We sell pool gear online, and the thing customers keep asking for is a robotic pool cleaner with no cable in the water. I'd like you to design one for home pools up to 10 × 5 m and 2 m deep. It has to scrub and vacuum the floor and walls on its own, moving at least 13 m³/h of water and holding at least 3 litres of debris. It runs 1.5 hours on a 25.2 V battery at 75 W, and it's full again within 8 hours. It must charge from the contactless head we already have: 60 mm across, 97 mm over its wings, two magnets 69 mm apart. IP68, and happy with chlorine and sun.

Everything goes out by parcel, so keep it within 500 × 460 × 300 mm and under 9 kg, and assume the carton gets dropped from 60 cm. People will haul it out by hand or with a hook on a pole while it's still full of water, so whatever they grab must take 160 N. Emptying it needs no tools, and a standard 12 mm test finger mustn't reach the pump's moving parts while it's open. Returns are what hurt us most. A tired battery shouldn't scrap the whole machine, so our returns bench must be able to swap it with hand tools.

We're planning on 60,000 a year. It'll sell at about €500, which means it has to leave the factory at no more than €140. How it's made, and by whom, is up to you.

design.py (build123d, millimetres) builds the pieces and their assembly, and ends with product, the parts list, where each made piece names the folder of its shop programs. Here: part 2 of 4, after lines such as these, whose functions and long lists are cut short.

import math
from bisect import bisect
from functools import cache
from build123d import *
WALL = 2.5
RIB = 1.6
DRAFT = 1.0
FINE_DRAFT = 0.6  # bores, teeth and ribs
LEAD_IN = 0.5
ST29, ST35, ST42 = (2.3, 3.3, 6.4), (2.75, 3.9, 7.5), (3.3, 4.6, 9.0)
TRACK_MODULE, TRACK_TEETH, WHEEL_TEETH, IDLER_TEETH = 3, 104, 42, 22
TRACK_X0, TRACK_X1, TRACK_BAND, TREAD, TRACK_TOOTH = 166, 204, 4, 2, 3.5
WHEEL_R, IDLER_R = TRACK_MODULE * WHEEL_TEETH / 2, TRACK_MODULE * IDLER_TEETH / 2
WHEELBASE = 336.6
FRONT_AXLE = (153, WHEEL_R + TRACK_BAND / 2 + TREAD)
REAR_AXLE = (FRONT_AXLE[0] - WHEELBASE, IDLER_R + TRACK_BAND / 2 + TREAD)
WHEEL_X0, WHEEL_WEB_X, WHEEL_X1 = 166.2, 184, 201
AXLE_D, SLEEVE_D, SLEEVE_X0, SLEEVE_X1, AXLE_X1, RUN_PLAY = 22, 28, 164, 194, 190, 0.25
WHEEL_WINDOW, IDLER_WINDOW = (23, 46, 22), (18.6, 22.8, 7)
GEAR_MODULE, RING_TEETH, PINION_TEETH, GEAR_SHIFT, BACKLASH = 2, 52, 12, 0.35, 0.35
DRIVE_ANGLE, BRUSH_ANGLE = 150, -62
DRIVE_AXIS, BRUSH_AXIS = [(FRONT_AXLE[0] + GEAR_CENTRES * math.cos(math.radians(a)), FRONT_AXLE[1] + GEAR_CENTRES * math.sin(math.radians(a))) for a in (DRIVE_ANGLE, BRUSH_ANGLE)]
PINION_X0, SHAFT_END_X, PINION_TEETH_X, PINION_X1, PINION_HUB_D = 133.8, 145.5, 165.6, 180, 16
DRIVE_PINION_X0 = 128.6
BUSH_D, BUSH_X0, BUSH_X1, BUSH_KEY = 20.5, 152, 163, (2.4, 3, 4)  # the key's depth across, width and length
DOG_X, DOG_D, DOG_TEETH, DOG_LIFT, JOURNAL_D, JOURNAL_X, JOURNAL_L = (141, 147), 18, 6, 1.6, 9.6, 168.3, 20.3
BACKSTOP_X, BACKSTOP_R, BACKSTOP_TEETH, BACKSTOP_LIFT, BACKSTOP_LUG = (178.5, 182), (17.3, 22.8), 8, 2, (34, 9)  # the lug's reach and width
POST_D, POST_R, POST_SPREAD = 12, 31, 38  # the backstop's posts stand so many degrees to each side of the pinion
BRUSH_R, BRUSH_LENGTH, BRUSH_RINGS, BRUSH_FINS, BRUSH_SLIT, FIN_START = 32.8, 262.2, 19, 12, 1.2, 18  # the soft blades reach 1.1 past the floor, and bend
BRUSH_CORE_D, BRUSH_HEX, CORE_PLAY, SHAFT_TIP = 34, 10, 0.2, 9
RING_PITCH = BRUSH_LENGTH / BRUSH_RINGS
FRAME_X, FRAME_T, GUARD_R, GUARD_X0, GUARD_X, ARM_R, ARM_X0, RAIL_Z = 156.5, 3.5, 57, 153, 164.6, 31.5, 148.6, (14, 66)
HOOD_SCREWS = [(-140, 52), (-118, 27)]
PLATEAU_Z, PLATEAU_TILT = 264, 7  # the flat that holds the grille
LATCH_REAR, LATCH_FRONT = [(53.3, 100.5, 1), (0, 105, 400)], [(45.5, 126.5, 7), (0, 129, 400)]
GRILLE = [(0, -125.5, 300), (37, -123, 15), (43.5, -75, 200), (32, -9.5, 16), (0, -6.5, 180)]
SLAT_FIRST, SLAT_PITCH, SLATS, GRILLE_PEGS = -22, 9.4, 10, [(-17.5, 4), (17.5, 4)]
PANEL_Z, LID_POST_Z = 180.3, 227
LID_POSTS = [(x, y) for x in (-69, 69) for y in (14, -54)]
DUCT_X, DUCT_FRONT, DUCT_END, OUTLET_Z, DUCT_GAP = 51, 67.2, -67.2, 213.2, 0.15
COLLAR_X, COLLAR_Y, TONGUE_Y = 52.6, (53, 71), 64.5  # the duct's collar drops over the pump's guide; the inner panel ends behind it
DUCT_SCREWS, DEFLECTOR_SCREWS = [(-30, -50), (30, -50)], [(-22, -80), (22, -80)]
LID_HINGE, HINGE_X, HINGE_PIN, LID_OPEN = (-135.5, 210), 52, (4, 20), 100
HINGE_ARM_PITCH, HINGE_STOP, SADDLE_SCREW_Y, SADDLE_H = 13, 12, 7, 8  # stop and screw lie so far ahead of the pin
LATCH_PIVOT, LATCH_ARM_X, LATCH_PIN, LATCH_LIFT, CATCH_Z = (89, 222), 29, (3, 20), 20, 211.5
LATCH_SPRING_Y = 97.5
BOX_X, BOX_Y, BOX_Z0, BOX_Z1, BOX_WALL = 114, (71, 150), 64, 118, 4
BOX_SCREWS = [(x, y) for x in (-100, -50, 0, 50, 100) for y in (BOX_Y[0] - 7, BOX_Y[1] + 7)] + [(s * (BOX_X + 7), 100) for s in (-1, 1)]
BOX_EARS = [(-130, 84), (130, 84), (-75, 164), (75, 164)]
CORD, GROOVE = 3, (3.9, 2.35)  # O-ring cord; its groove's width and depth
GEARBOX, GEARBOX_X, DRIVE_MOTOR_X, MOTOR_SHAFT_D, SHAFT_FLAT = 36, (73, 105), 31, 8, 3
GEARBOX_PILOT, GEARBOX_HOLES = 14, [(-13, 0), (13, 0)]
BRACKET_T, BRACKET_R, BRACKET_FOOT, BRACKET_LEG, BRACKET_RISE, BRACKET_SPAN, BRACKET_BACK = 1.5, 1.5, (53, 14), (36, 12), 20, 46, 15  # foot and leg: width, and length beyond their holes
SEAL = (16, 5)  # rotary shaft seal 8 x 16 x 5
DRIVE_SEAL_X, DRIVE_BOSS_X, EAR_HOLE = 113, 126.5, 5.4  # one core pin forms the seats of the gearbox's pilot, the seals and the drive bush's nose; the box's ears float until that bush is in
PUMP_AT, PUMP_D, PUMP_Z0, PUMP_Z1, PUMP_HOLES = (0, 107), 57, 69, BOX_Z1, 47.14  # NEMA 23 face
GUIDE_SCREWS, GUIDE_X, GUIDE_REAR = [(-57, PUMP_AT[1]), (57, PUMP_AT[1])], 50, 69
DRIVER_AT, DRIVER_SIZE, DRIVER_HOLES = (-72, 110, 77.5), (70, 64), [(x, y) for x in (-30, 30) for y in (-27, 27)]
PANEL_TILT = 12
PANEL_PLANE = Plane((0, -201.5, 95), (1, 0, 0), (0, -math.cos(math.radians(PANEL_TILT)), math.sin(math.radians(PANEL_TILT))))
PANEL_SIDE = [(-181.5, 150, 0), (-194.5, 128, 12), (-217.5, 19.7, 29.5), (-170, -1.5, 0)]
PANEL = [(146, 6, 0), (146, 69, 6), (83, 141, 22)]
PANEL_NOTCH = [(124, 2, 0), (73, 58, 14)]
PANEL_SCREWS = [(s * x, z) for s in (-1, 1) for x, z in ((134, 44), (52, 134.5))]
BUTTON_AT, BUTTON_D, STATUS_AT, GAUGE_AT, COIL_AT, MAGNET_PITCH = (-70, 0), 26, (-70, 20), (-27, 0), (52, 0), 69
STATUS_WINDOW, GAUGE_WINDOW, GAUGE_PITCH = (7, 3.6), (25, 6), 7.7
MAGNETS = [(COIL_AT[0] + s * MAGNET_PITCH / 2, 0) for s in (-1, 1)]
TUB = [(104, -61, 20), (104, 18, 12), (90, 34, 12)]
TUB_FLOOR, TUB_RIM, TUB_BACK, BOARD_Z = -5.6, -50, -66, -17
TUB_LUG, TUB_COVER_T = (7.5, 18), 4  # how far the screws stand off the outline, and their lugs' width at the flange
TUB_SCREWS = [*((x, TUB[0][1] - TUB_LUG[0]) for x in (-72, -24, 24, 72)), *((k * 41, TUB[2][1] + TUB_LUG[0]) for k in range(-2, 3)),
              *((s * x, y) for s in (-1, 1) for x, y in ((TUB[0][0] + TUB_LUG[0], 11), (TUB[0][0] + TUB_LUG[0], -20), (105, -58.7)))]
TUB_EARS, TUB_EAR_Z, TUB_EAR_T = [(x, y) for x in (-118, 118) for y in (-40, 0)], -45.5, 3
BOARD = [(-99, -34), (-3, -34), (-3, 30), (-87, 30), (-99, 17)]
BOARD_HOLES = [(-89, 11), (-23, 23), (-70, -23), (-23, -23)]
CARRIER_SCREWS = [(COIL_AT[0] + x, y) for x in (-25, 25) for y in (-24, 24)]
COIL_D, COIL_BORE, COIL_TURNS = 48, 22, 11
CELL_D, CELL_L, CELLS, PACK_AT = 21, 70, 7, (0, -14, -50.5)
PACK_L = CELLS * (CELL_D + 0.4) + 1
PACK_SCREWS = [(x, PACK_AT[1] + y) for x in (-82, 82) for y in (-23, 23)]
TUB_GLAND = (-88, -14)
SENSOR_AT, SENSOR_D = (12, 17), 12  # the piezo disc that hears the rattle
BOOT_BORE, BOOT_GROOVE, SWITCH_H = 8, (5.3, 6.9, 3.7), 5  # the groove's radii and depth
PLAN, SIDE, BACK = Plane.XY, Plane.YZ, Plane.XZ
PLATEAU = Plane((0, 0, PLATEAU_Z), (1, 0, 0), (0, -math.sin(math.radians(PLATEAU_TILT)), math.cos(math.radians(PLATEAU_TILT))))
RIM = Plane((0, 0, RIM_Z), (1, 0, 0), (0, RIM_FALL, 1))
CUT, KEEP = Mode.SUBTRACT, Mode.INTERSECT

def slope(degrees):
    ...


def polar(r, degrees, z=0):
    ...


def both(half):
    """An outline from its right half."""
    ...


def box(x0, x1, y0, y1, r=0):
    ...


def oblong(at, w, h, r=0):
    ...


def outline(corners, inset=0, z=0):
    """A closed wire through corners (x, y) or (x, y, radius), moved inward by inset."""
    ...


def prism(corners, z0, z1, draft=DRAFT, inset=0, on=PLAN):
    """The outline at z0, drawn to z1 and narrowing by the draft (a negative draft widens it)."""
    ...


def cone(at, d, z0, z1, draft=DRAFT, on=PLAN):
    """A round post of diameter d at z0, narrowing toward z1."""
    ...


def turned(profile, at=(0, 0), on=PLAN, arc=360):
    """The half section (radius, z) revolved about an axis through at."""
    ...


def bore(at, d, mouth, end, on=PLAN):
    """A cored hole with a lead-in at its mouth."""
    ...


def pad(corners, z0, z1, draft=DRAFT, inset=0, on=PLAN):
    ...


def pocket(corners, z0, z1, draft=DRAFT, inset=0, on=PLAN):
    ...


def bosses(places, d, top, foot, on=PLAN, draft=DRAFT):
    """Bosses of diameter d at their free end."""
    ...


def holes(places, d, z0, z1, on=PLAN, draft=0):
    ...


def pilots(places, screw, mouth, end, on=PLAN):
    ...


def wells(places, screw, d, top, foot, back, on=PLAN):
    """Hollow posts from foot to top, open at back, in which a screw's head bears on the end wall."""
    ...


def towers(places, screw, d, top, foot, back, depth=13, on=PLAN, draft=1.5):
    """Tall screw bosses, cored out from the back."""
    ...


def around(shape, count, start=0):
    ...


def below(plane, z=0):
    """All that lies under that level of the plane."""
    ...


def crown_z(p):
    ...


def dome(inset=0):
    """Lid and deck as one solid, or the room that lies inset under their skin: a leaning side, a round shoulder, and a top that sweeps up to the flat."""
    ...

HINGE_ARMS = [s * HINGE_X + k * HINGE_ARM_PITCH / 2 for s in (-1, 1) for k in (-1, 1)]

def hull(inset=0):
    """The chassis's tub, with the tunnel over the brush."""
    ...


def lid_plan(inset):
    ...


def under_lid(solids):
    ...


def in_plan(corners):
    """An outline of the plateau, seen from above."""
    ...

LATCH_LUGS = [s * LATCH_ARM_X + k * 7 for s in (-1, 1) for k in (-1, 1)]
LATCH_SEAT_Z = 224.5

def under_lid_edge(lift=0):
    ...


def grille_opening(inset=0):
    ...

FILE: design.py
def latch_pins(play=0.3, mouth=LATCH_LUGS[-1] + 1.2):
    """The holes for the latch's pins, which go in from outside; mouth is the face that has the lead-in."""
    r, end = (LATCH_PIN[0] + play) / 2, LATCH_ARM_X - LATCH_PIN[1] / 2
    return {way: [turned([(x, s * z) for x, z in ((0, end), (r, end), (r, mouth - 0.4), (r + 0.5, mouth + 0.1), (r + 0.5, 190), (0, 190))], LATCH_PIVOT, SIDE)] for way, s in (("+X", 1), ("-X", -1))}


def make_lid():
    y, z = LATCH_PIVOT
    with BuildPart() as lid:
        add(dome())
        add([dome(WALL), under_lid_edge()], mode=CUT)
        add(lid_plan(0.2), mode=KEEP)
        add([grille_opening(), *(prism(in_plan(oblong(p, 9, 4.6, 2.2)), 245, 270, 0) for p in GRILLE_PEGS)], mode=CUT)
        # The short rib ahead of the grille; bosses for the inner panel; the latch's lugs, its pins' stops and its spring seat
        add(under_lid([prism(box(-0.7, 0.7, -4.8, 1), PLATEAU_Z - 4.6, 266, -DRAFT)]))
        add(under_lid([prism(box(x - 0.7, x + 0.7, y - 4, y + 4), z - 3, 245, -FINE_DRAFT) for s in (-1, 1) for x in [s * (LATCH_ARM_X - LATCH_PIN[1] / 2 - 1)]]))
        add(under_lid([cone(p, ST35[2], LID_POST_Z, 262, -DRAFT) for p in LID_POSTS] + [prism(box(x - 1.2, x + 1.2, y - 4, y + 4), z - 4, 245, -DRAFT) for x in LATCH_LUGS]
                      + [cone((0, LATCH_SPRING_Y), 6.4, LATCH_SEAT_Z, 240, -DRAFT)]))
        bosses([(0, LATCH_SPRING_Y)], 3.8, LATCH_SEAT_Z - 3, LATCH_SEAT_Z + 1)
        add([bore(p, ST35[0], LID_POST_Z, crown_z(Vector(abs(p[0]), p[1])) - WALL) for p in LID_POSTS], mode=CUT)
        add([pin for pins in latch_pins().values() for pin in pins], mode=CUT)
    return lid.part


def latch_plan(inset, shift=0, draft=0):
    return prism([(x, y + shift, r) for x, y, r in both([*LATCH_REAR[::-1], *LATCH_FRONT])], 195, 240, draft, inset)


def latch_arm(drop):
    """The top of a latch arm, seen from the side; it dips to clear the lid's edge as it swings."""
    y, z = LATCH_PIVOT
    return [(104.2, 218 - drop), (98.5 - 0.4 * drop, 219 - drop), (y + 1 - 0.7 * drop, z + 4.6 - 0.7 * drop), (77, 238.5 - 1.4 * drop)]


def make_latch():
    """Lifted by its front edge; the tongue then draws out from under the deck's bar."""
    y, z = LATCH_PIVOT
    top, foot, skirt, arms = CATCH_Z - 0.1, CATCH_Z - 2.6, 213.2, (-LATCH_ARM_X, LATCH_ARM_X)
    with BuildPart() as latch:
        add(dome())
        add(latch_plan(0.3, draft=FINE_DRAFT), mode=KEEP)
        web = prism(box(-60, 60, 95, 112), skirt, 240, 0).fuse(prism(box(-15, 15, 95, 112), foot, skirt + 1, -DRAFT)).cut(latch_plan(-2, 4.4, FINE_DRAFT))
        add(dome(WALL).cut(web), mode=CUT)
        # Tongue, spring peg and the arms with their cheeks
        pad([(104.8, foot), (104.8, top), (y - 1.6, top), (y - 1.5, top - 0.7), (y + 0.6, foot)], -14.5, 14.5, 0, on=SIDE)
        bosses([(0, LATCH_SPRING_Y)], 3.8, CATCH_Z + 3, CATCH_Z - 1)
        add([drafted_fin(latch_arm(0) + latch_arm(2.2)[::-1], x, 10, z).intersect(dome(WALL + 0.05)).solid() for x in arms])
        cheek = [*latch_arm(1.1)[:3], (y - 4.5, z + 8.3), (y - 3.6, z - 3.6, 3), (104.2, skirt + 0.2)]
        add([drafted_fin(cheek, x, 3.6, z + 8, -FINE_DRAFT) for x in arms])
        add([pin for pins in latch_pins(-0.04, LATCH_ARM_X + 1.7).values() for pin in pins], mode=CUT)
    return latch.part


GRILLE_DEPTH, GRILLE_FLANGE = 6, (3, 2.9, -98)  # the flange's width, height and rear end


def make_grille():
    """Built on the plateau's plane; it goes in from below, and its flange lies between the lid and the fins of duct and deflector."""
    shape, foot = both(GRILLE), -GRILLE_DEPTH
    with BuildPart() as grille:
        pad(shape, foot, 0.8)
        add(prism(shape, foot, foot + GRILLE_FLANGE[1], inset=-GRILLE_FLANGE[0]).intersect(prism(box(-60, 60, GRILLE_FLANGE[2], 0), foot, 0)).solid())
        pocket(box(-1.5, 1.5, -6.3, 0), foot - 0.1, 0, -DRAFT)  # clears the lid's rib
        pocket(shape, foot - 1, 2, -DRAFT, 2.4)
        add(prism(shape, foot, 0.3, inset=9.6).cut(prism(shape, foot - 1, 2, -DRAFT, 11.4)))
        add([prism(oblong((0, SLAT_FIRST - k * SLAT_PITCH), 100, 1.7), foot, 0.5).intersect(prism(shape, foot - 1, 2, 0, 1.2)).solid() for k in range(SLATS)])
        add([prism(box(x - 5, x + 5, -9, y + 2.5, 1.5), foot, -3.2, 0) for x, y in GRILLE_PEGS])
        add([prism(oblong(p, 8, 3.4, 1.6), foot + 1, 0.2) for p in GRILLE_PEGS])
    return grille.part


def hinge_blade():
    """A hinge arm of the inner panel, seen from the side, from its neck over the pin to its heel."""
    y, z = LID_HINGE
    return [(y + 7.6, z - 20.7), (y + 3.5, z + 4, 3.6), (y - 3.9, z + 4, 3.6), (y - 9, PANEL_Z + 1)]


def hinge_arm(end):
    """The arm with the rib that carries it forward to end; the neck clears the shell's ledge as the lid opens."""
    y, z = LID_HINGE
    return [(end, PANEL_Z + 1), (end - 0.3, z - 18), (y + 30, z - 14), (y + 17, z - 16.5), (y + 10.5, z - 20.5), *hinge_blade()]


def lid_stop_z(ahead):
    """The height of the open lid's hinge arm, so far ahead of the pin."""
    a, b = [(Vector(p[0], p[1]) - Vector(*LID_HINGE)).rotate(Axis.Z, LID_OPEN) for p in hinge_blade()[:2]]
    return LID_HINGE[1] + a.Y + (b.Y - a.Y) * (ahead - a.X) / (b.X - a.X)


def drafted_fin(side, x, t, root, draft=FINE_DRAFT):
    """An upright fin with that side view, t thick at the height root and thinner above it."""
    wires = [SIDE * outline(side, 0, x + hand * t / 2).rotate(Axis((0, root, x + hand * t / 2), (1, 0, 0)), -hand * draft) for hand in (-1, 1)]
    return Solid.make_loft(wires, ruled=True)


def hinge_pins():
    return {way: [cone(LID_HINGE, HINGE_PIN[0] + 0.3, s * (HINGE_X - HINGE_PIN[1] / 2), s * 160, 0, SIDE)] for way, s in (("+X", 1), ("-X", -1))}


def make_inner_panel():
    """Closes the basket, holds its handle down, carries the duct, and is the lid's hinge leaf."""
    top, seal = PANEL_Z + WALL, [(120, 55, 34), (-120, 55, 34), (-107, -92, 24), (107, -92, 24)]
    with BuildPart() as panel:
        pad([(123, 57, 22), (-123, 57, 22), (-109, -95, 20), (109, -95, 20)], PANEL_Z, top, 0)
        pad(box(-DUCT_X - 2, DUCT_X + 2, 50, TONGUE_Y, 3), PANEL_Z, top, 0)
        pad(box(-HINGE_X - 14, HINGE_X + 14, -107, -90, 2), PANEL_Z, top, 0)
        add(prism(seal, top - 1, top + 4, inset=-0.2).cut(prism(seal, top - 2, top + 5, -DRAFT, RIB), prism(box(-COLLAR_X - 0.6, COLLAR_X + 0.6, -120, 80), top - 2, top + 6, -DRAFT)))
        # Two arms for each hinge, on flanges
        (_, front), (_, rear) = LID_POSTS[:2]
        add([prism(oblong((s * HINGE_X + k * (HINGE_ARM_PITCH / 2 + 1.45), LID_HINGE[0] + 10.5), 7, 40), PANEL_Z, top, 0) for s in (-1, 1) for k in (-1, 1)])
        add([drafted_fin(hinge_arm((front if abs(x) > HINGE_X else rear) + 3), x, 4, top) for x in HINGE_ARMS])
        add([prism(box(s * x, s * 64, y - 1.3, y + 1.3), top - 1, top + 9, FINE_DRAFT) for s in (-1, 1) for x, y in ((HINGE_ARMS[2], rear), (HINGE_ARMS[3], front))])
        add([pin for pins in hinge_pins().values() for pin in pins], mode=CUT)
        # A small frame stiffens each outer arm's root
        add([prism(frame, top - 1, top + 2.5).cut(prism(frame, top - 2, top + 3, -DRAFT, RIB)) for s in (-1, 1) for frame in [oblong((s * (HINGE_ARMS[-1] + 2.8), -100), 8.8, 12)]])
        # Four cross-shaped posts reach up to the lid
        add([prism(oblong(p, w, h), top - 1, LID_POST_Z - 12, FINE_DRAFT) for p in LID_POSTS for w, h in ((17, 2), (2, 17))])
        wells(LID_POSTS, ST35, 7.2, LID_POST_Z, top - 1, PANEL_Z - 1)
        holes(DUCT_SCREWS + DEFLECTOR_SCREWS, ST35[1], PANEL_Z - 1, top + 1)
    return panel.part


def make_saddle():
    """Holds a hinge pin, at the origin, up against the shell."""
    r = HINGE_PIN[0] / 2
    with BuildPart() as saddle:
        pad(box(-4.4, 4.4, -4, HINGE_STOP - 0.5, 1), r - SADDLE_H, r)
        pocket([(-r - 0.05, -r, r), (r + 0.05, -r, r), (r + 0.15, r + 1), (-6, r + 1), (-6, 0.3), (-r - 0.1, 0.3)], -6, 6, 0, on=SIDE)
        holes([(0, SADDLE_SCREW_Y)], ST35[1], r - SADDLE_H - 0.1, r + 1, draft=-FINE_DRAFT)
    return saddle.part


def duct_body(inset, past=0):
    """The trough, which steps out to its collar; or the room in it, which runs past the rear end."""
    floor = [(90, 290), (90, PANEL_Z + WALL), (12, PANEL_Z + WALL, 90), (-90, 212), (-90, 290)]
    plan = both([(DUCT_X, DUCT_END - past - inset), (DUCT_X, COLLAR_Y[0] - 2), (COLLAR_X, COLLAR_Y[0]), (COLLAR_X, COLLAR_Y[1])])
    return prism(plan, PANEL_Z, 265, -FINE_DRAFT, inset).intersect(prism(floor, -80, 80, 0, inset, SIDE)).solid()


def duct_mouth():
    """The opening in the collar, whose cheeks and lintel lap the guide by 2."""
    return prism(box(-GUIDE_X - 0.2, GUIDE_X + 0.2, DUCT_FRONT, 80), PANEL_Z, OUTLET_Z)


def under_roof():
    """The room under the lid, which roofs duct and deflector."""
    return dome(WALL + DUCT_GAP).fuse(below(RIM, -3))


def grille_fins(body, places):
    """Stand under the grille's flange."""
    return [prism(box(min(s * 37, s * 52), max(s * 37, s * 52), y - 1.1, y + 1.1), 190, 262, 0.5).intersect(body).solid().intersect(below(PLATEAU, -GRILLE_DEPTH - 0.05)).solid() for s in (-1, 1) for y in places]


def make_duct():
    """A trough, roofed by the lid, that takes the jet from the pump's guide to the grille. Its floor laps the throat's sill."""
    foot = PANEL_Z + WALL
    with BuildPart() as duct:
        add(duct_body(0))
        add([duct_body(WALL, 8), duct_mouth()], mode=CUT)
        add(grille_fins(duct_body(1), (-36, -58)))
        add(under_roof(), mode=KEEP)
        add([cone(p, ST35[2], foot, 215, -DRAFT).cut(duct_body(1.2)) for p in DUCT_SCREWS])
        pilots(DUCT_SCREWS, ST35, foot, foot + 16)
    return duct.part


def deflector_body(inset):
    floor = [(-50, 290), (-50, 200.5), (-100, 214.5, 60), (-135, 247), (-135, 290)]
    plan = both([(42, -134), (DUCT_X, -86, 40), (DUCT_X, DUCT_END + 6)])
    return prism(plan, 200, 265, -FINE_DRAFT, inset).intersect(prism(floor, -80, 80, 0, inset, SIDE)).solid()


def duct_joint():
    """The duct's room, against whose end the deflector butts."""
    return prism(box(-70, 70, DUCT_END - DUCT_GAP, 0), PANEL_Z, 270, -FINE_DRAFT)


def make_deflector():
    """The black ramp behind the duct, which turns the jet up through the grille. Its walls and its end follow the lid."""
    foot = PANEL_Z + WALL
    with BuildPart() as ramp:
        add(deflector_body(0))
        add([deflector_body(WALL), duct_joint()], mode=CUT)
        add(grille_fins(deflector_body(1), (-97,)))
        add(under_roof(), mode=KEEP)
        add([cone(p, ST35[2], foot, 220, -FINE_DRAFT).cut(deflector_body(1.2)) for p in DEFLECTOR_SCREWS])
        pilots(DEFLECTOR_SCREWS, ST35, foot, foot + 24)
    return ramp.part


# ---------------------------------------------------------------- rear housing

def stern(inset):
    """All that lies ahead of the rear panel's face, seen from the side."""
    return prism([*PANEL_SIDE, (-40, PANEL_SIDE[-1][1]), (-40, PANEL_SIDE[0][1])], -190, 190, 0, inset, SIDE)


def stern_plan(corners, inset, reach=95, draft=-FINE_DRAFT):
    """An outline seen from behind, drawn forward. Distances along BACK count to the rear."""
    return prism(both(corners), 216, reach, draft, inset, BACK)


def notch(inset=0):
    return stern_plan([(PANEL_NOTCH[0][0], -10, 0), *PANEL_NOTCH], inset, 160, FINE_DRAFT)


def panel_boss_end(z):
    return 199 if z < 100 else 178.5


def panel_foot():
    """Blunts the panel's lower edge."""
    return prism(box(-160, 160, -184.5, -160), 0, 20, 0)


def window_shape(at, size):
    return oblong(at, *size, size[1] / 2 - 0.1)


def make_rear_panel():
    r = BUTTON_D / 2
    with BuildPart() as panel:
        add(stern(0))
        add(stern_plan(PANEL, 0.2, 160), mode=KEEP)
        add([stern(WALL), notch(), panel_foot()], mode=CUT)
        # The button's dish and the ring that clamps its bead; two windows; two dimples for the charger's magnets
        add(turned([(r + 0.6, -2), (r + 1.1, -4.1), (r + 2.8, -4.1), (r + 3.5, -2)], BUTTON_AT, PANEL_PLANE))
        add(turned([(0, 1), (r + 6, 1), (r + 5, 0), (r + 0.9, -1.6), (r + 0.6, -2.8), (r + 1.4, -5), (0, -5)], BUTTON_AT, PANEL_PLANE), mode=CUT)
        add([prism(window_shape(at, size), -3, 1, -18, -0.2, PANEL_PLANE) for at, size in ((STATUS_AT, STATUS_WINDOW), (GAUGE_AT, GAUGE_WINDOW))], mode=CUT)
        add([cone(p, 18, -2, -4.8, 35, PANEL_PLANE) for p in MAGNETS])
        add([cone(p, 16, 0.5, -2.8, 40, PANEL_PLANE) for p in MAGNETS], mode=CUT)
        # Screw bosses
        add([cone(p, ST29[2], panel_boss_end(p[1]), 216, -FINE_DRAFT, BACK).intersect(stern(WALL / 2)).solid() for p in PANEL_SCREWS])
        add([bore(p, ST29[0], panel_boss_end(p[1]), panel_boss_end(p[1]) + 8.4, BACK) for p in PANEL_SCREWS], mode=CUT)
    return panel.part


def tub_ears():
    """Where the tub's ears lie on the hood's posts."""
    return [PANEL_PLANE.from_local_coords((*p, TUB_EAR_Z)) for p in TUB_EARS]


def hood_body(inset):
    """The hood's outside, or a room that lies inset within it and is open below and in front."""
    corners = [(PANEL[0][0], -20 if inset else PANEL[0][1], 0), *PANEL[1:]]
    return stern_plan(corners, inset - 0.8, 100 - 10 * bool(inset)).intersect(stern(WALL + 0.05 + inset)).solid()


def make_hood():
    outside = hood_body(0)
    with BuildPart() as hood:
        add(outside)
        add([hood_body(WALL), hull(-0.3), notch(-1.5), prism(box(-93, 98, 75, 122, 10), 216, 180, 0, on=BACK)], mode=CUT)
        # Wells for the panel's bosses, posts for the tub, bosses for the side frames
        posts = [cone(p, 11.4, panel_boss_end(p[1]) - WALL, 216, -DRAFT, BACK) for p in PANEL_SCREWS] + [cone((p.X, p.Z), 11, -p.Y, 216, -DRAFT, BACK) for p in tub_ears()]
        add([post.intersect(stern(WALL + 1)).solid().intersect(stern_plan(PANEL, 0.4)).solid() for post in posts])
        add([hole for p in PANEL_SCREWS for end in [panel_boss_end(p[1])] for hole in (cone(p, ST29[2] + 0.6, end, 216, -DRAFT, BACK), cone(p, ST29[1], end - 3, end + 1, 0, BACK))], mode=CUT)
        add([hole for p in tub_ears() for hole in (bore((p.X, p.Z), ST42[0], -p.Y, 12 - p.Y, BACK), cone((p.X, p.Z), 7, 14 - p.Y, 216, -DRAFT, BACK))], mode=CUT)
        for s in (-1, 1):
            bosses(HOOD_SCREWS, ST35[2], s * FRAME_X, s * (PANEL[0][0] + 0.5), SIDE)
            pilots(HOOD_SCREWS, ST35, s * FRAME_X, s * (FRAME_X - 8.6), SIDE)
    return hood.part


def seal_rim(shape, face, way, screws):
    """The flange of a sealed housing, with its groove and screw bosses; way points from the flange's face into the housing."""
    pad(shape, face, face + way * 5, inset=-4.8)
    add([cone(p, ST35[2] + 0.4, face, face + way * 12.5) for p in screws])
    add(prism(shape, face - way * 0.1, face + way * GROOVE[1], 2, -0.85 - GROOVE[0] / 2).cut(prism(shape, face - way * 0.2, face + way * 3, -2, -0.85 + GROOVE[0] / 2)), mode=CUT)
    pilots(screws, ST35, face, face + way * 11)


def seal_cord(shape):
    """An O-ring as it lies in that groove, its middle plane at z = 0."""
    line = outline(shape, -0.85)
    first = line.edges()[0]
    return Solid.sweep(Face(Wire.make_circle(CORD / 2, Plane(first @ 0, z_dir=first % 0))), Wire(line.order_edges()))


def tub_body(inset):
    """The tub, or its inside. Its underside slopes, and shows through the notch in the panel."""
    body = prism(both(TUB), TUB_RIM - bool(inset), TUB_FLOOR - inset, inset=inset)
    return body.intersect(prism([(-32.9, 0), (-100, -67), (-100, -90), (70, -90), (70, 0)], -150, 150, 0, inset, SIDE)).solid()


def tub_lugs(z0, z1, root=TUB_LUG[1], tip=7.5, reach=TUB_LUG[0] - 3.6):
    """A tapered web from each of the tub's screws toward its outline: its width at both ends, and its length."""
    line, lugs = outline(both(TUB)), []
    for p in TUB_SCREWS:
        inward = (line.distance_to_with_closest_points((*p, 0))[1] - Vector(*p)).normalized()
        corners = [Vector(*p) + inward * u + Vector(-inward.Y, inward.X) * (w / 2) for u, w in ((0.5, -tip), (reach, -root), (TUB_LUG[0] + 1.5, -root), (TUB_LUG[0] + 1.5, root), (reach, root), (0.5, tip))]
        lugs.append(prism([(c.X, c.Y) for c in corners], z0, z1))
    return lugs


def ear_plane(p):
    """Square to the ear's screw, on its seat."""
    return Plane((*p, TUB_EAR_Z), (1, 0, 0), (0, -math.sin(math.radians(PANEL_TILT)), math.cos(math.radians(PANEL_TILT))))

def make_tub():
    """Built on the panel's plane; only its ribbed underside shows."""
    floor, bead = TUB_FLOOR - WALL, BUTTON_D / 2 + 3.45
    with BuildPart() as tub:
        add(tub_body(0))
        pad(box(TUB_SCREWS[0][0], -TUB_SCREWS[0][0], TUB_SCREWS[0][1] - 4.5, TUB[0][1] - 3), TUB_RIM, TUB_RIM + 3)  # the straight lower edge
        add(tub_lugs(TUB_RIM, TUB_RIM + 4.5) + tub_lugs(TUB_RIM, TUB_RIM + 12, 2.4, 2))  # each boss has a lug on the flange and a gusset to the wall
        seal_rim(both(TUB), TUB_RIM, 1, TUB_SCREWS)
        add([prism(box(min(s * 107.5, x + s * 5.5), max(s * 107.5, x + s * 5.5), y - 5.5, y + 5.5, 1), TUB_RIM, -40, 0).intersect(prism(oblong((0, 0), 60, 60), 0, -TUB_EAR_T, 0, on=ear_plane((x, y)))).solid() for x, y in TUB_EARS for s in [x / abs(x)]])
        add([prism([(-39, TUB_FLOOR - 1.5), (-40.3, TUB_FLOOR - 0.1), (-60.2, TUB_FLOOR - 20), (-60.3, TUB_FLOOR - 22.5), (-59, TUB_FLOOR - 21.5)], x - 0.6, x + 0.6, 0, on=SIDE) for x in range(-80, 81, 8)])
        add(tub_body(WALL), mode=CUT)
        add(turned([(bead - 0.1, TUB_FLOOR - 1), (bead, TUB_FLOOR + 1.4), (bead + 1.4, TUB_FLOOR + 1.4), (bead + 1.5, TUB_FLOOR - 1)], BUTTON_AT).cut(prism(oblong(STATUS_AT, 13, 12), 0, -9, 0)))
        add([cone((x, y + 0.3), 5.4, TUB_RIM - 1, -40, 0) for x, y in TUB_EARS], mode=CUT)
        # Bosses for board and carrier, seats for the magnets and the boot, the drain under the button, and the holes of the windows
        bosses(BOARD_HOLES + CARRIER_SCREWS, ST29[2], BOARD_Z, floor + 1)
        pilots(BOARD_HOLES + CARRIER_SCREWS, ST29, BOARD_Z, floor - 0.1)
        bosses(MAGNETS, 13.4, floor - 3.5, floor + 1)
        holes(MAGNETS, 10.1, floor, floor - 4, draft=-DRAFT)
        inner, outer, depth = BOOT_GROOVE
        bosses([BUTTON_AT], 2 * outer + 3, TUB_FLOOR - depth - 1.5, floor + 1)
        add(turned([(inner - 0.4, TUB_FLOOR + 0.1), (inner, TUB_FLOOR - 0.4), (inner + 0.03, TUB_FLOOR - depth), (outer - 0.03, TUB_FLOOR - depth), (outer, TUB_FLOOR - 0.4), (outer + 0.4, TUB_FLOOR + 0.1)], BUTTON_AT), mode=CUT)
        holes([BUTTON_AT], BOOT_BORE, TUB_FLOOR - depth - 2, 0)
        pocket(oblong((BUTTON_AT[0], BUTTON_AT[1] - 14.5), 3, 11), TUB_FLOOR - 0.7, 0, -DRAFT)
        add([prism(window_shape(at, size), floor - 1, 0, 0, -0.15) for at, size in ((STATUS_AT, STATUS_WINDOW), (GAUGE_AT, GAUGE_WINDOW))], mode=CUT)
    return tub.part


def make_tub_cover():
    """Carries the battery."""
    face, floor = TUB_RIM - TUB_COVER_T, TUB_BACK + 3.5
    with BuildPart() as cover:
        pad(both(TUB), TUB_RIM, face, inset=-4.8)
        add([cone(p, 9, TUB_RIM, face) for p in TUB_SCREWS] + tub_lugs(TUB_RIM, face, tip=8.4))
        pad(both(TUB), face + 1, TUB_BACK, inset=0.2)
        pocket(both(TUB), TUB_RIM + 1, floor, inset=WALL)
        holes(TUB_SCREWS, ST35[1], TUB_RIM + 1, face - 1)
        holes([TUB_GLAND], 12.3, floor + 1, TUB_BACK - 1)
        holes([TUB_GLAND], 22, floor + 0.1, TUB_BACK + WALL, draft=DRAFT)
        bosses(PACK_SCREWS, ST35[2], PACK_AT[2] - 1, floor - 1)
        pilots(PACK_SCREWS, ST35, PACK_AT[2] - 1, floor + 0.5)
        add([prism(oblong((x, PACK_AT[1]), RIB, CELL_L + 6), floor - 1, floor + 1) for x in (-64, 0, 64)])
        add([prism(oblong((x, PACK_AT[1] + s * (CELL_L / 2 + 2.8)), 8, 2), floor - 1, floor + 6) for x in (-64, 64) for s in (-1, 1)])
        add([prism(oblong((k * (PACK_L / 2 + 1.1), PACK_AT[1] + s * (CELL_L / 2 - 2)), 2, 6), floor - 1, floor + 10) for k in (-1, 1) for s in (-1, 1)])
    return cover.part


def make_button():
    """A silicone dome with water on both sides: its bead is clamped between panel and tub, and its stem stands on the boot."""
    r = BUTTON_D / 2
    with BuildPart() as button:
        add(turned([(0, 0.4), (r - 3, 0.2, 4), (r - 0.2, -1, 1), (r, -3.9), (r + 3.4, -3.9, 0.4), (r + 3.5, TUB_FLOOR), (r - 1.7, TUB_FLOOR), (r - 2, -2.2, 0.8), (2.8, -1.8, 0.8), (2.6, TUB_FLOOR + 1.4), (0, TUB_FLOOR + 1.4)]))
    return button.part


def make_boot():
    """Seals the switch."""
    (inner, outer, _), face, tip = BOOT_GROOVE, TUB_FLOOR, BOARD_Z + SWITCH_H + 0.3
    with BuildPart() as boot:
        add(turned([(0, face + 1.4), (2, face + 1.4), (2.1, face + 0.7), (outer + 0.2, face + 0.7, 0.4), (outer + 0.2, face - 2.5, 0.5), (inner - 0.2, face - 2.5, 0.5), (inner - 0.2, face), (2.1, face), (1.9, tip), (0, tip)]))
    return boot.part


def light_window(size, cells):
    """A clear plug, welded into the tub's floor, that leads the light of so many LEDs to the panel."""
    shape, end = window_shape((0, 0), size), BOARD_Z + 3
    with BuildPart() as window:
        pad(shape, TUB_FLOOR, TUB_FLOOR + 1.5, inset=-1.6)
        pad(shape, TUB_FLOOR, -1)
        pad(shape, TUB_FLOOR, end)
        if cells > 1:
            add([prism(oblong(((k - (cells - 1) / 2) * GAUGE_PITCH, 0), GAUGE_PITCH - 1.6, size[1] - 2.6, 1.2), end - 1, -2.6) for k in range(cells)], mode=CUT)
    return window.part


def make_status_window():
    return light_window(STATUS_WINDOW, 1)


def make_gauge_window():
    return light_window(GAUGE_WINDOW, 3)


CARRIER_Z = TUB_FLOOR - WALL - 4.1


def make_carrier():
    x, y = COIL_AT
    with BuildPart() as carrier:
        add(cone(COIL_AT, COIL_D + 8, CARRIER_Z, CARRIER_Z - 2))
        pad(oblong(COIL_AT, MAGNET_PITCH + 14, 14, 6.5), CARRIER_Z, CARRIER_Z - 2)
        pad(box(BOARD[1][0] + 16, x - 14, -28, 28, 3), CARRIER_Z, CARRIER_Z - 2)
        add([prism([(x + (u - x) * 0.5, v * 0.85), (x + (u - x) * 0.85, v * 0.5), (u + (u - x) * 0.1, v * 0.9), (u - (u - x) * 0.1, v * 1.1)], CARRIER_Z, CARRIER_Z - 2, 0) for u, v in CARRIER_SCREWS])
        add(turned([(COIL_D / 2 + 1.2, CARRIER_Z - 1), (COIL_D / 2 + 1.3, CARRIER_Z + 2.6), (COIL_D / 2 + 2.8, CARRIER_Z + 2.6), (COIL_D / 2 + 2.9, CARRIER_Z - 1)], COIL_AT))
        pocket(oblong((x - 22, -12), 12, 6), CARRIER_Z, CARRIER_Z + 4, -DRAFT)
        wells(CARRIER_SCREWS, ST29, ST29[2] + 0.6, BOARD_Z - WALL, CARRIER_Z, CARRIER_Z + 1)
    return carrier.part


def make_main_board():
    with BuildPart() as board:
        pad(BOARD, 0, 1.6, 0)
        holes(BOARD_HOLES, 3.2, -1, 3)
    return board.part


def make_coil():
    """Litz wire wound flat on a ferrite disc."""
    pitch = (COIL_D - COIL_BORE) / 2 / COIL_TURNS
    with BuildPart() as coil:
        add(cone((0, 0), COIL_D + 2, 0, WALL, 0))
        add(turned([(COIL_BORE / 2, WALL), *(p for k in range(COIL_TURNS) for r in [COIL_BORE / 2 + k * pitch] for p in ((r + 0.3, 4.05), (r + pitch - 0.3, 4.05), (r + pitch, 3.6))), (COIL_D / 2, WALL)]))
    return coil.part


def make_sound_sensor():
    with BuildPart() as sensor:
        add(cone((0, 0), SENSOR_D, 0, 0.3, 0))
        add(cone((0, 0), SENSOR_D - 3, 0.3, 0.6, 0))
    return sensor.part


def make_battery():
    """Seven 21700 cells in two holders, with the protection board on one of them."""
    with BuildPart() as pack:
        add([cone(((k - (CELLS - 1) / 2) * (CELL_D + 0.4), 0), CELL_D, -CELL_L / 2, CELL_L / 2, 0, BACK) for k in range(CELLS)])
        add([prism(oblong((0, 0), PACK_L, CELL_D + 1, 5), s * (CELL_L / 2 - 7), s * (CELL_L / 2 + 1.5), 0, on=BACK) for s in (-1, 1)])
        pad(oblong((0, 0), 110, 18), -CELL_L / 2 - 1, -CELL_L / 2 - 5, 0, on=BACK)
    return pack.part


def make_battery_clamp():
    """Presses the pack's two holders onto the cover's ribs."""
    top, (x, _) = PACK_AT[2] + (CELL_D + 1) / 2, PACK_SCREWS[-1]
    with BuildPart() as clamp:
        pad(oblong(PACK_AT, 2 * x - 8, CELL_L, 4), top, top + WALL)
        add([prism(oblong((u - math.copysign(2, u), v), 18, 15, 5), top, top + WALL) for u, v in PACK_SCREWS])
        add([prism(oblong((u, PACK_AT[1]), 40, CELL_L - 24, 5), top - 1, top + 4, 0) for u in (-48, 0, 48)], mode=CUT)
        wells(PACK_SCREWS, ST35, 7.2, PACK_AT[2] - 1, top + 1, top + 4)
    return clamp.part


# ---------------------------------------------------------------- running gear; round pieces are built along Z, at their X

def toothed(count, flank, z, shrink=0, start=0):
    """A wheel's outline from one flank, given root to tip as (radius, half the tooth's angle); three points in a row are an arc."""
    flank, edges = [(r - shrink, a - math.degrees(shrink / r)) for r, a in flank], []
    for k in range(count):
        mid, step = start + 360 * k / count, 360 / count
        up, down = [polar(r, mid - a, z) for r, a in flank], [polar(r, mid + a, z) for r, a in flank]
        side = lambda p: [Edge.make_line(*p[:2])] * (len(p) != 3) + ([Edge.make_three_point_arc(*p[-3:])] if len(p) > 2 else [])
        edges += [*side(up), Edge.make_three_point_arc(up[-1], polar(flank[-1][0], mid, z), down[-1]), *side(down)[::-1],
                  Edge.make_three_point_arc(down[0], polar(flank[0][0], mid + step / 2, z), polar(flank[0][0], mid + step - flank[0][1], z))]
    return Wire(edges)


def teeth(count, flank, z0, z1, start=0, draft=FINE_DRAFT):
    return Solid.make_loft([toothed(count, flank, z0, 0, start), toothed(count, flank, z1, abs(z1 - z0) * slope(draft), start)], ruled=True)


def involute(count, root, tip, extra):
    """The flank of a 20 degree tooth that is extra thicker than nominal at the pitch circle."""
    pitch, angle = GEAR_MODULE * count / 2, math.radians(20)
    base, inv = pitch * math.cos(angle), lambda a: math.tan(a) - a
    half = lambda r: math.degrees((GEAR_MODULE * (math.pi / 2 + 2 * GEAR_SHIFT * math.tan(angle)) + extra) / 2 / pitch + inv(angle) - inv(math.acos(min(base / r, 1))))
    low = max(root, base)
    return [(root, half(low))] * (root < base) + [(r, half(r)) for r in (low, low + 0.45 * (tip - low), tip)]


def pinion_phase(angle):
    """Where a tooth points when the pinion stands at that angle in the ring."""
    return -90 + (angle + 90) * (1 - RING_TEETH / PINION_TEETH)


def wheel_window(size):
    inner, outer, half = size
    return [(inner, -half * 0.42, half / 5), (outer, -half, half / 4), (outer, half, half / 4), (inner, half * 0.42, half / 5)]


def sprocket(count, window, hollow):
    """The features that wheel and idler share: teeth for the track, flange, web with four windows, and hub."""
    tip = TRACK_MODULE * count / 2 - TRACK_BAND / 2 - 0.05
    root, web = tip - TRACK_TOOTH - 0.1, WHEEL_WEB_X + WALL
    flank = [(r, 180 / count - math.degrees(gap / 2 / r)) for r, gap in ((root, 4.2), (tip, 5.8))]
    hub, lean = SLEEVE_D / 2 + RUN_PLAY, (SLEEVE_X1 - WHEEL_X0) * slope(FINE_DRAFT)
    add([cone((0, 0), 2 * tip + 0.2, WHEEL_X0, WHEEL_X0 + 2.2), teeth(count, flank, WHEEL_X0 + 2.2, WHEEL_X1, -90 + 180 / count, 0.5)])
    add([hollow, cone((0, 0), 2 * root - 5.4, web, WHEEL_X1 + 1, -FINE_DRAFT)], mode=CUT)
    add(turned([(0, WHEEL_X0), (hub + 2.3, WHEEL_X0), (hub + 2.6, WHEEL_WEB_X + 1), (hub + 2.4, SLEEVE_X1 - 0.25), (0, SLEEVE_X1 - 0.25)]))
    add(turned([(0, WHEEL_X0 - 1), (hub + 1.5, WHEEL_X0 - 1), (hub, WHEEL_X0 + LEAD_IN), (hub - lean, SLEEVE_X1), (0, SLEEVE_X1)]), mode=CUT)
    add(around(prism(wheel_window(window), WHEEL_WEB_X - 0.5, web + 0.5, 0), 4), mode=CUT)


def ratchet(count, inner, outer, root, tip):
    """Face teeth from root to tip. Of two such faces, the upper one may turn anticlockwise over the lower one."""
    way, length, clear = math.copysign(1, tip - root), inner * math.sin(math.radians(360 / count - 7)), 0.03 * abs(tip - root)
    side = [(0, root - way * 0.5), (0, root), (-way * clear, tip), (-way * 0.6, tip), (-way * length, root), (-way * length, root - way * 0.5)]
    band = turned([(inner, root - way), (outer, root - way), (outer - 0.08, tip + way), (inner + 0.08, tip + way)])
    return around(Pos(0, -way * clear / 2) * prism(side, inner / 2, outer + 1, 0, on=SIDE).intersect(band).solid(), count)


def make_wheel():
    """Drives the track by its outer teeth and is driven by the ring gear within. On the left, the backstop bears on the teeth round its hub."""
    pitch = GEAR_MODULE * RING_TEETH / 2
    with BuildPart() as wheel:
        sprocket(WHEEL_TEETH, WHEEL_WINDOW, teeth(RING_TEETH, involute(RING_TEETH, pitch - 0.9, pitch + 3.2, BACKLASH), WHEEL_X0 - 0.1, WHEEL_WEB_X, -90))
        add([rib for y in (-3.5, 3.5) for rib in around(prism(box(15.5, 55.6, y - RIB / 2, y + RIB / 2), WHEEL_WEB_X + 1, WHEEL_WEB_X + 7), 4, 45)])
        add(ratchet(BACKSTOP_TEETH, BACKSTOP_R[0] + 0.6, BACKSTOP_R[1] - 0.6, WHEEL_WEB_X, WHEEL_WEB_X - BACKSTOP_LIFT))
    return wheel.part


LUG_CLEAR = math.degrees(math.asin((POST_D + BACKSTOP_LUG[1] + 0.3) / 2 / POST_R))
LUG_ANGLE, BACKSTOP_SWEEP = 180 - BRUSH_ANGLE - POST_SPREAD - LUG_CLEAR, 360 - 2 * (POST_SPREAD + LUG_CLEAR)


def make_backstop():
    """Rides on the left wheel's hub, sprung against its teeth. Forward it clicks over them."""
    (x0, x1), (inner, outer), (reach, width) = BACKSTOP_X, BACKSTOP_R, BACKSTOP_LUG
    with BuildPart() as ring:
        add(turned([(inner + LEAD_IN, x1), (outer, x1), (outer - 0.1, x0), (inner + 2.4, x0), (inner + 2.1, x0 - 8), (inner + 0.2, x0 - 8), (inner, x1 - LEAD_IN)]))
        add(Rot(0, 0, LUG_ANGLE - 180) * prism(box(outer - 2, reach, -width / 2, width / 2, 1), x1, x0))
        add(ratchet(BACKSTOP_TEETH, inner + 0.6, outer - 0.6, x1, x1 + BACKSTOP_LIFT))
    return ring.part


def make_idler():
    with BuildPart() as idler:
        sprocket(IDLER_TEETH, IDLER_WINDOW, cone((0, 0), 50, WHEEL_X0 - 0.1, WHEEL_WEB_X, FINE_DRAFT))
    return idler.part


def hub_cap(r, face, window):
    """A disc that keeps the track on; two hooks and two plain tabs reach through the wheel's windows."""
    _, edge, half = window
    edge, tip = edge - 0.1, WHEEL_WEB_X - 2.8
    add(turned([(0, WHEEL_X1 + 0.1), (r, WHEEL_X1 + 0.1), *face]))
    tab = [(edge - 2.2, WHEEL_X1 + 1), (edge, WHEEL_X1 + 1), (edge - 0.2, tip + 1), (edge - 0.8, tip), (edge - 1.9, tip)]
    hook = [*tab[:2], (edge, WHEEL_WEB_X - 0.1), (edge + 0.9, WHEEL_WEB_X - 0.4), (edge + 0.9, WHEEL_WEB_X - 0.9), *tab[3:]]  # the barb's ramp lets go when the disc is prised
    for side, start in ((hook, 0), (tab, 90)):
        add(around(prism(side, -20, 20, 0, on=BACK).intersect(prism(oblong((edge, 0), 20, half * 0.9 + 1), WHEEL_X1 + 2, tip - 1, FINE_DRAFT)).solid(), 2, start))


def make_wheel_disc():
    r = WHEEL_R - TRACK_BAND / 2 - 0.4
    with BuildPart() as disc:
        hub_cap(r, [(r - 0.1, 203.4, 1), (r / 2, 204.2, 400), (0, 204.4)], WHEEL_WINDOW)
    return disc.part


def make_idler_cap():
    r = IDLER_R - TRACK_BAND / 2 - 0.4
    with BuildPart() as cap:
        hub_cap(r, [(r - 0.1, 205, 1.2), (r - 4, 205), (r - 5, 203.4), (r - 10, 203.4), (r - 11, 204.4), (r - 17, 204.4), (r - 17.5, 203.8), (0, 204)], IDLER_WINDOW)
    return cap.part


def make_sleeve():
    """The wheel's plain bearing, kept on the stub axle by the retainer."""
    inner, outer, lean = AXLE_D / 2 + 0.1, SLEEVE_D / 2, (SLEEVE_X1 - SLEEVE_X0) * slope(FINE_DRAFT)
    with BuildPart() as sleeve:
        add(turned([(inner + LEAD_IN, SLEEVE_X0), (outer + 4, SLEEVE_X0), (outer + 3.9, WHEEL_X0 - 0.25), (outer, WHEEL_X0 - 0.25), (outer - lean, SLEEVE_X1 - LEAD_IN), (outer - lean - LEAD_IN, SLEEVE_X1), (inner - lean, SLEEVE_X1), (inner, SLEEVE_X0 + LEAD_IN)]))
    return sleeve.part


def make_retainer():
    spigot, seat = AXLE_D / 2 - 0.4, AXLE_X1 + WALL
    with BuildPart() as retainer:
        add(turned([(ST42[1] / 2, AXLE_X1), (spigot - LEAD_IN, AXLE_X1), (spigot - 0.05, AXLE_X1 + LEAD_IN), (spigot, SLEEVE_X1), (17.8, SLEEVE_X1), (17.7, SLEEVE_X1 + WALL, 0.8), (spigot - 2.3, SLEEVE_X1 + WALL), (spigot - 2.5, seat), (ST42[1] / 2, seat)]))
    return retainer.part


def make_bush():
    """The plain bearing of a pinion's hub. A key keeps it from turning, and the pinion keeps it in."""
    inner, outer, lean = PINION_HUB_D / 2 + RUN_PLAY, BUSH_D / 2 + 0.04, (BUSH_X1 - BUSH_X0) * slope(0.5)
    with BuildPart() as bush:
        add(turned([(inner - lean - 0.02, BUSH_X0), (outer - lean - LEAD_IN, BUSH_X0), (outer - lean, BUSH_X0 + LEAD_IN), (outer, BUSH_X1), (outer + 2, BUSH_X1), (outer + 1.95, BUSH_X1 + 2), (inner + LEAD_IN, BUSH_X1 + 2), (inner, BUSH_X1 + 2 - LEAD_IN)]))
        pad(oblong((BUSH_D / 2, 0), *BUSH_KEY[:2]), BUSH_X1 + 0.5, BUSH_X1 - BUSH_KEY[2])
    return bush.part


def make_drive_bush():
    """Bears the drive pinion, and lines the motor unit up with the side frame: its nose enters the seals' bore, and keeps the seals in.."""
    taper = lambda r, x: r - (BUSH_X1 - x) * slope(0.5)
    inner, outer, nose, tip, shoulder = PINION_HUB_D / 2 + 0.15, BUSH_D / 2 + 0.04, SEAL[0] / 2 - 0.04, DRIVE_SEAL_X + 2 * SEAL[1] + 0.2, DRIVE_BOSS_X + 0.2
    with BuildPart() as bush:
        add(turned([(5.6, tip), (nose - LEAD_IN, tip), (nose - 0.03, tip + LEAD_IN), (nose, shoulder), (taper(outer, shoulder) - LEAD_IN, shoulder), (taper(outer, shoulder), shoulder + LEAD_IN), (outer, BUSH_X1), (outer + 2, BUSH_X1),
                    (outer + 1.95, BUSH_X1 + 2), (inner + LEAD_IN, BUSH_X1 + 2), (inner, BUSH_X1 + 2 - LEAD_IN), (taper(inner, shoulder), DRIVE_PINION_X0 - 0.4), (5.7, DRIVE_PINION_X0 - 0.4)]))
        pad(oblong((BUSH_D / 2, 0), *BUSH_KEY[:2]), BUSH_X1 + 0.5, BUSH_X1 - BUSH_KEY[2])
    return bush.part


def hexagon(across, start=0):
    return [tuple(polar(across / math.sqrt(3), start + 60 * k))[:2] for k in range(6)]


def flatted(d, flat, z0, z1, draft=0):
    """A round with two flats, that far from its axis."""
    return cone((0, 0), d, z0, z1, draft).intersect(prism(box(-flat, flat, -d, d), z0, z1, draft)).solid()


def pinion(socket, start=PINION_X0, lead=LEAD_IN):
    """Twelve teeth on a long hollow hub, which runs in a bush and ends in the shaft's socket."""
    pitch, r, seat = GEAR_MODULE * PINION_TEETH / 2, PINION_HUB_D / 2, SHAFT_END_X + WALL
    add(teeth(PINION_TEETH, involute(PINION_TEETH, pitch - 1.8, pitch + 2.5, -0.05), PINION_TEETH_X, PINION_X1, draft=0.5))
    end, floor = r - (PINION_TEETH_X - start) * slope(0.5), PINION_TEETH_X + WALL
    add(turned([(0, start), (end - lead, start), (end, start + lead), (r, PINION_TEETH_X), (0, PINION_TEETH_X)]))
    well = [(0, SHAFT_END_X - 1), (2.2, SHAFT_END_X - 1), (2.2, seat), (5, seat), (5.3, floor)] if start < seat else [(0, floor)]
    add([socket, turned([*well, (7.6, floor), (7.8, PINION_X1 + 1), (0, PINION_X1 + 1)])], mode=CUT)


def make_drive_pinion():
    with BuildPart() as gear:
        pinion(flatted(MOTOR_SHAFT_D + 0.42, SHAFT_FLAT + 0.21, DRIVE_PINION_X0 - 0.1, SHAFT_END_X, 0.5), DRIVE_PINION_X0)
    return gear.part


def make_brush_pinion():
    with BuildPart() as gear:
        pinion(prism(hexagon(BRUSH_HEX + 0.3), PINION_X0 - 0.1, SHAFT_END_X, 0.5))
    return gear.part


def make_ratchet_pinion():
    """Turns freely on the brush shaft's journal, and is driven by the dog in one direction only."""
    face, r = DOG_X[1] + DOG_LIFT, JOURNAL_D / 2 + 0.1
    with BuildPart() as gear:
        pinion(turned([(0, face - 1), (r + 0.7, face - 1), (r + 0.7, face), (r + 0.18, face + LEAD_IN), (r, PINION_TEETH_X + WALL + 0.1), (0, PINION_TEETH_X + WALL + 0.1)]), face, 0.05)
        add(ratchet(DOG_TEETH, 5.9, 7.7, face, DOG_X[1]))
    return gear.part


def make_dog():
    """The freewheel's driver: it slides on the shaft's hexagon, and a spring holds it against the pinion.."""
    with BuildPart() as dog:
        add(cone((0, 0), DOG_D, DOG_X[1], DOG_X[0]))
        pocket(hexagon(BRUSH_HEX + 0.35), DOG_X[0] - 0.1, DOG_X[1] + 0.1, 0.5)
        add(ratchet(DOG_TEETH, 6.1, 8.4, DOG_X[1], DOG_X[1] + DOG_LIFT))
    return dog.part


TRACK_TURN = 2 * math.degrees(math.atan((WHEEL_R - IDLER_R) / WHEELBASE))  # between the two runs
TRACK_LENGTH = 2 * WHEELBASE + math.radians(WHEEL_R * (180 + TRACK_TURN) + IDLER_R * (180 - TRACK_TURN))


def on_track(s):
    """The place on the track's pitch line so far behind the front wheel's foot; its +X points outward."""
    bend = math.radians(180 - TRACK_TURN) * IDLER_R
    if s < WHEELBASE + bend:
        axle, r, angle, run = REAR_AXLE, IDLER_R, -90 - math.degrees(max(s - WHEELBASE, 0) / IDLER_R), max(WHEELBASE - s, 0)
    else:
        s -= 2 * WHEELBASE + bend
        axle, r, angle, run = FRONT_AXLE, WHEEL_R, 90 + TRACK_TURN - math.degrees(max(s, 0) / WHEEL_R), max(-s, 0)
    return Pos(*axle) * Rot(0, 0, angle) * Pos(r, run)


def make_track():
    """An endless band with teeth inside and ribs outside, as it lies on its wheels; its middle plane is z = 0."""
    half, band = (TRACK_X1 - TRACK_X0) / 2, TRACK_BAND / 2

    def loop(offset, z):
        runs = [0, WHEELBASE, WHEELBASE + math.radians(180 - TRACK_TURN) * IDLER_R, 2 * WHEELBASE + math.radians(180 - TRACK_TURN) * IDLER_R, TRACK_LENGTH]
        at = lambda s: (on_track(s) * Pos(offset, 0, z)).position
        return Wire([Edge.make_three_point_arc(at(a), at((a + b) / 2), at(b)) if k % 2 else Edge.make_line(at(a), at(b)) for k, (a, b) in enumerate(zip(runs, runs[1:]))])

    def bar(levels, foot, top, root, tip):
        return Solid.make_loft([outline([(foot, -root / 2 + less), (top - math.copysign(less + drop, top), -tip / 2 + less), (top - math.copysign(less + drop, top), tip / 2 - less), (foot, root / 2 - less)], 0, z)
                                for z, drop in levels for less in [abs(z) * slope(0.5)]], ruled=True)

    lean, reach = half * slope(0.5), WHEEL_X1 - (TRACK_X0 + half) - 0.3
    tooth = bar([(z, 0) for z in (-reach, 0, reach)], -band + 1, -band - TRACK_TOOTH, 5.1, 2.6)
    rib = bar([(-half + 0.4, 1.7), (-half + 3.5, 0), (0, 0), (half - 3.5, 0), (half - 0.4, 1.7)], band - 1, band + TREAD, 6.4, 3.2)
    with BuildPart() as track:
        add(Solid.make_loft([loop(band - lean * abs(k), k * half) for k in (-1, 0, 1)], ruled=True))
        add(Solid.make_loft([loop(-band + lean * abs(k), k * half) for k in (-1, 0, 1)], ruled=True), mode=CUT)
        add([on_track(k * TRACK_LENGTH / TRACK_TEETH) * tooth for k in range(TRACK_TEETH)] + [on_track(k * TRACK_LENGTH / TRACK_TEETH) * rib for k in range(0, TRACK_TEETH, 2)])
    return track.part


def core_section(grow=0):
    """The brush core's six ribs round a hexagonal tube."""
    points = []
    for k in range(6):
        points += [tuple(Vector(x, y).rotate(Axis.Z, 60 * k))[:2] for x, y in ((7.9 + grow, -1.2 - grow), (BRUSH_CORE_D / 2 + grow, -1.2 - grow), (BRUSH_CORE_D / 2 + grow, 1.2 + grow), (7.9 + grow, 1.2 + grow))]
    return points


def make_brush_core():
    with BuildPart() as core:
        pad(core_section(), -BRUSH_LENGTH / 2, BRUSH_LENGTH / 2, 0)
        pocket(hexagon(BRUSH_HEX + CORE_PLAY), -BRUSH_LENGTH, BRUSH_LENGTH, 0)
    return core.part


def make_brush_ring():
    """One row of the brush's blades, keyed on the core."""
    hub = BRUSH_CORE_D / 2 + 2.8
    with BuildPart() as row:
        add(cone((0, 0), 2 * hub, 0, RING_PITCH, FINE_DRAFT))
        add(around(prism([(hub - 1, -1.5), (BRUSH_R, -0.7, 0.4), (BRUSH_R, 0.7, 0.4), (hub - 1, 1.5)], 0, RING_PITCH - BRUSH_SLIT, FINE_DRAFT), BRUSH_FINS, FIN_START))
        add([cone((0, 0), BRUSH_CORE_D - 3, -1, RING_PITCH + 1, FINE_DRAFT), prism(core_section(0.2), -0.1, RING_PITCH + 0.1, FINE_DRAFT)], mode=CUT)
    return row.part


def make_brush_end():
    """Keeps the blades on the core."""
    with BuildPart() as end:
        add(cone((0, 0), BRUSH_CORE_D + 4, 0, WALL))
        pocket(hexagon(BRUSH_HEX + CORE_PLAY), -1, 4, 0)
    return end.part


SHAFT_THREAD = (4, 10, 13)  # M4: depth of thread and of hole


def shaft_hole(end, way):
    """The tapped hole for the screw that holds a pinion or the impeller."""
    d, thread, depth = SHAFT_THREAD
    return turned([(0, end), (d / 2, end), (d / 2, end + way * thread), (1.65, end + way * thread), (1.65, end + way * depth), (0, end + way * (depth + 1))])


def make_brush_shaft():
    """Turns the brush and takes the drive across to the freewheel, whose pinion runs on the round end."""
    tip, journal, shoulder = SHAFT_TIP / 2, JOURNAL_D / 2, JOURNAL_L - JOURNAL_X
    with BuildPart() as shaft:
        pad(hexagon(BRUSH_HEX), -JOURNAL_X, SHAFT_END_X, 0)
        add(turned([(0, -JOURNAL_X), (journal - LEAD_IN, -JOURNAL_X), (journal, LEAD_IN - JOURNAL_X), (journal, shoulder), (tip + 2, shoulder + tip + 2 - journal), (tip + 2, SHAFT_END_X - 2), (tip, SHAFT_END_X), (0, SHAFT_END_X)]), mode=KEEP)
        add([shaft_hole(SHAFT_END_X, -1), shaft_hole(-JOURNAL_X, 1)], mode=CUT)
    return shaft.part


# ---------------------------------------------------------------- motor unit

BOX = box(-BOX_X, BOX_X, *BOX_Y, 12)
BRACKET_AT = (GEARBOX_X[1], DRIVE_AXIS[0], DRIVE_AXIS[1] + BRACKET_RISE)
BRACKET_HOLES = [(-BRACKET_BACK, s * BRACKET_SPAN / 2) for s in (-1, 1)]
BRACKET_SCREWS = [(BRACKET_AT[0] + x, BRACKET_AT[1] + y) for x, y in BRACKET_HOLES]
PUMP_SCREWS = [(PUMP_AT[0] + x * PUMP_HOLES / 2, PUMP_AT[1] + y * PUMP_HOLES / 2) for x in (-1, 1) for y in (-1, 1)]
DRIVER_SCREWS = [(DRIVER_AT[0] + x, DRIVER_AT[1] + y) for x, y in DRIVER_HOLES]
PUMP_SEAL_Z, COVER_Z = BOX_Z1 + BOX_WALL, BOX_Z1 + BOX_WALL


def drive_seat():
    pilot, seat = GEARBOX_PILOT / 2 + 0.1, SEAL[0] / 2
    return turned([(0, BOX_X - 6), (pilot - 0.02, BOX_X - 6), (pilot + 0.02, DRIVE_SEAL_X), (seat - 0.05, DRIVE_SEAL_X), (seat + 0.02, DRIVE_BOSS_X - 0.6), (seat + 0.8, DRIVE_BOSS_X + 0.4), (0, DRIVE_BOSS_X + 0.4)], DRIVE_AXIS, SIDE)


def make_motor_box():
    floor = BOX_Z0 + BOX_WALL
    with BuildPart() as case:
        pad(BOX, BOX_Z1, BOX_Z0)
        fillet(case.edges().group_by(Axis.Z)[0], 4)
        add([prism(box(min(x - 6, max(x - 20, 0) or x), max(x + 6, min(x + 20, 0) or x), y - 6, y + 6, 4) if abs(x) > BOX_X else box(x - 6, x + 6, y - 16, y + 6, 4), BOX_Z1, BOX_Z1 - 3) for x, y in BOX_EARS])
        seal_rim(BOX, BOX_Z1, -1, BOX_SCREWS)
        add(cone(DRIVE_AXIS, SEAL[0] + 6, DRIVE_BOSS_X, BOX_X - 2, -DRAFT, SIDE))
        pocket(BOX, BOX_Z1 + 1, floor, inset=BOX_WALL)
        add(drive_seat(), mode=CUT)
        holes(BOX_EARS, EAR_HOLE, BOX_Z1 - 4, BOX_Z1 + 1)
        # Two rails between the bracket's posts lead the gearmotor's pilot into its seat; the driver board stands on four bosses
        add([prism(box(GEARBOX_X[0], GEARBOX_X[1] - 1, DRIVE_AXIS[0] + y - 1.2, DRIVE_AXIS[0] + y + 1.2), floor - 1, DRIVE_AXIS[1] - GEARBOX / 2 - 0.3) for y in (-11, 11)])
        pad(oblong((BRACKET_SCREWS[1][0], BRACKET_SCREWS[1][1] + 3), 6, 4), BRACKET_AT[2], floor - 1, -DRAFT)
        towers(BRACKET_SCREWS, ST35, 8.4, BRACKET_AT[2], floor - 1, BOX_Z0 - 1, 10, draft=DRAFT)
        pocket(oblong((BRACKET_SCREWS[1][0], BOX_Y[1]), 7.4, 6.4, 2), BOX_Z0 - 1, BOX_Z1 - 8)  # keeps the wall even behind the post
        bosses(DRIVER_SCREWS, ST29[2], DRIVER_AT[2], floor - 1)
        pilots(DRIVER_SCREWS, ST29, DRIVER_AT[2], floor + 0.5)
    return case.part
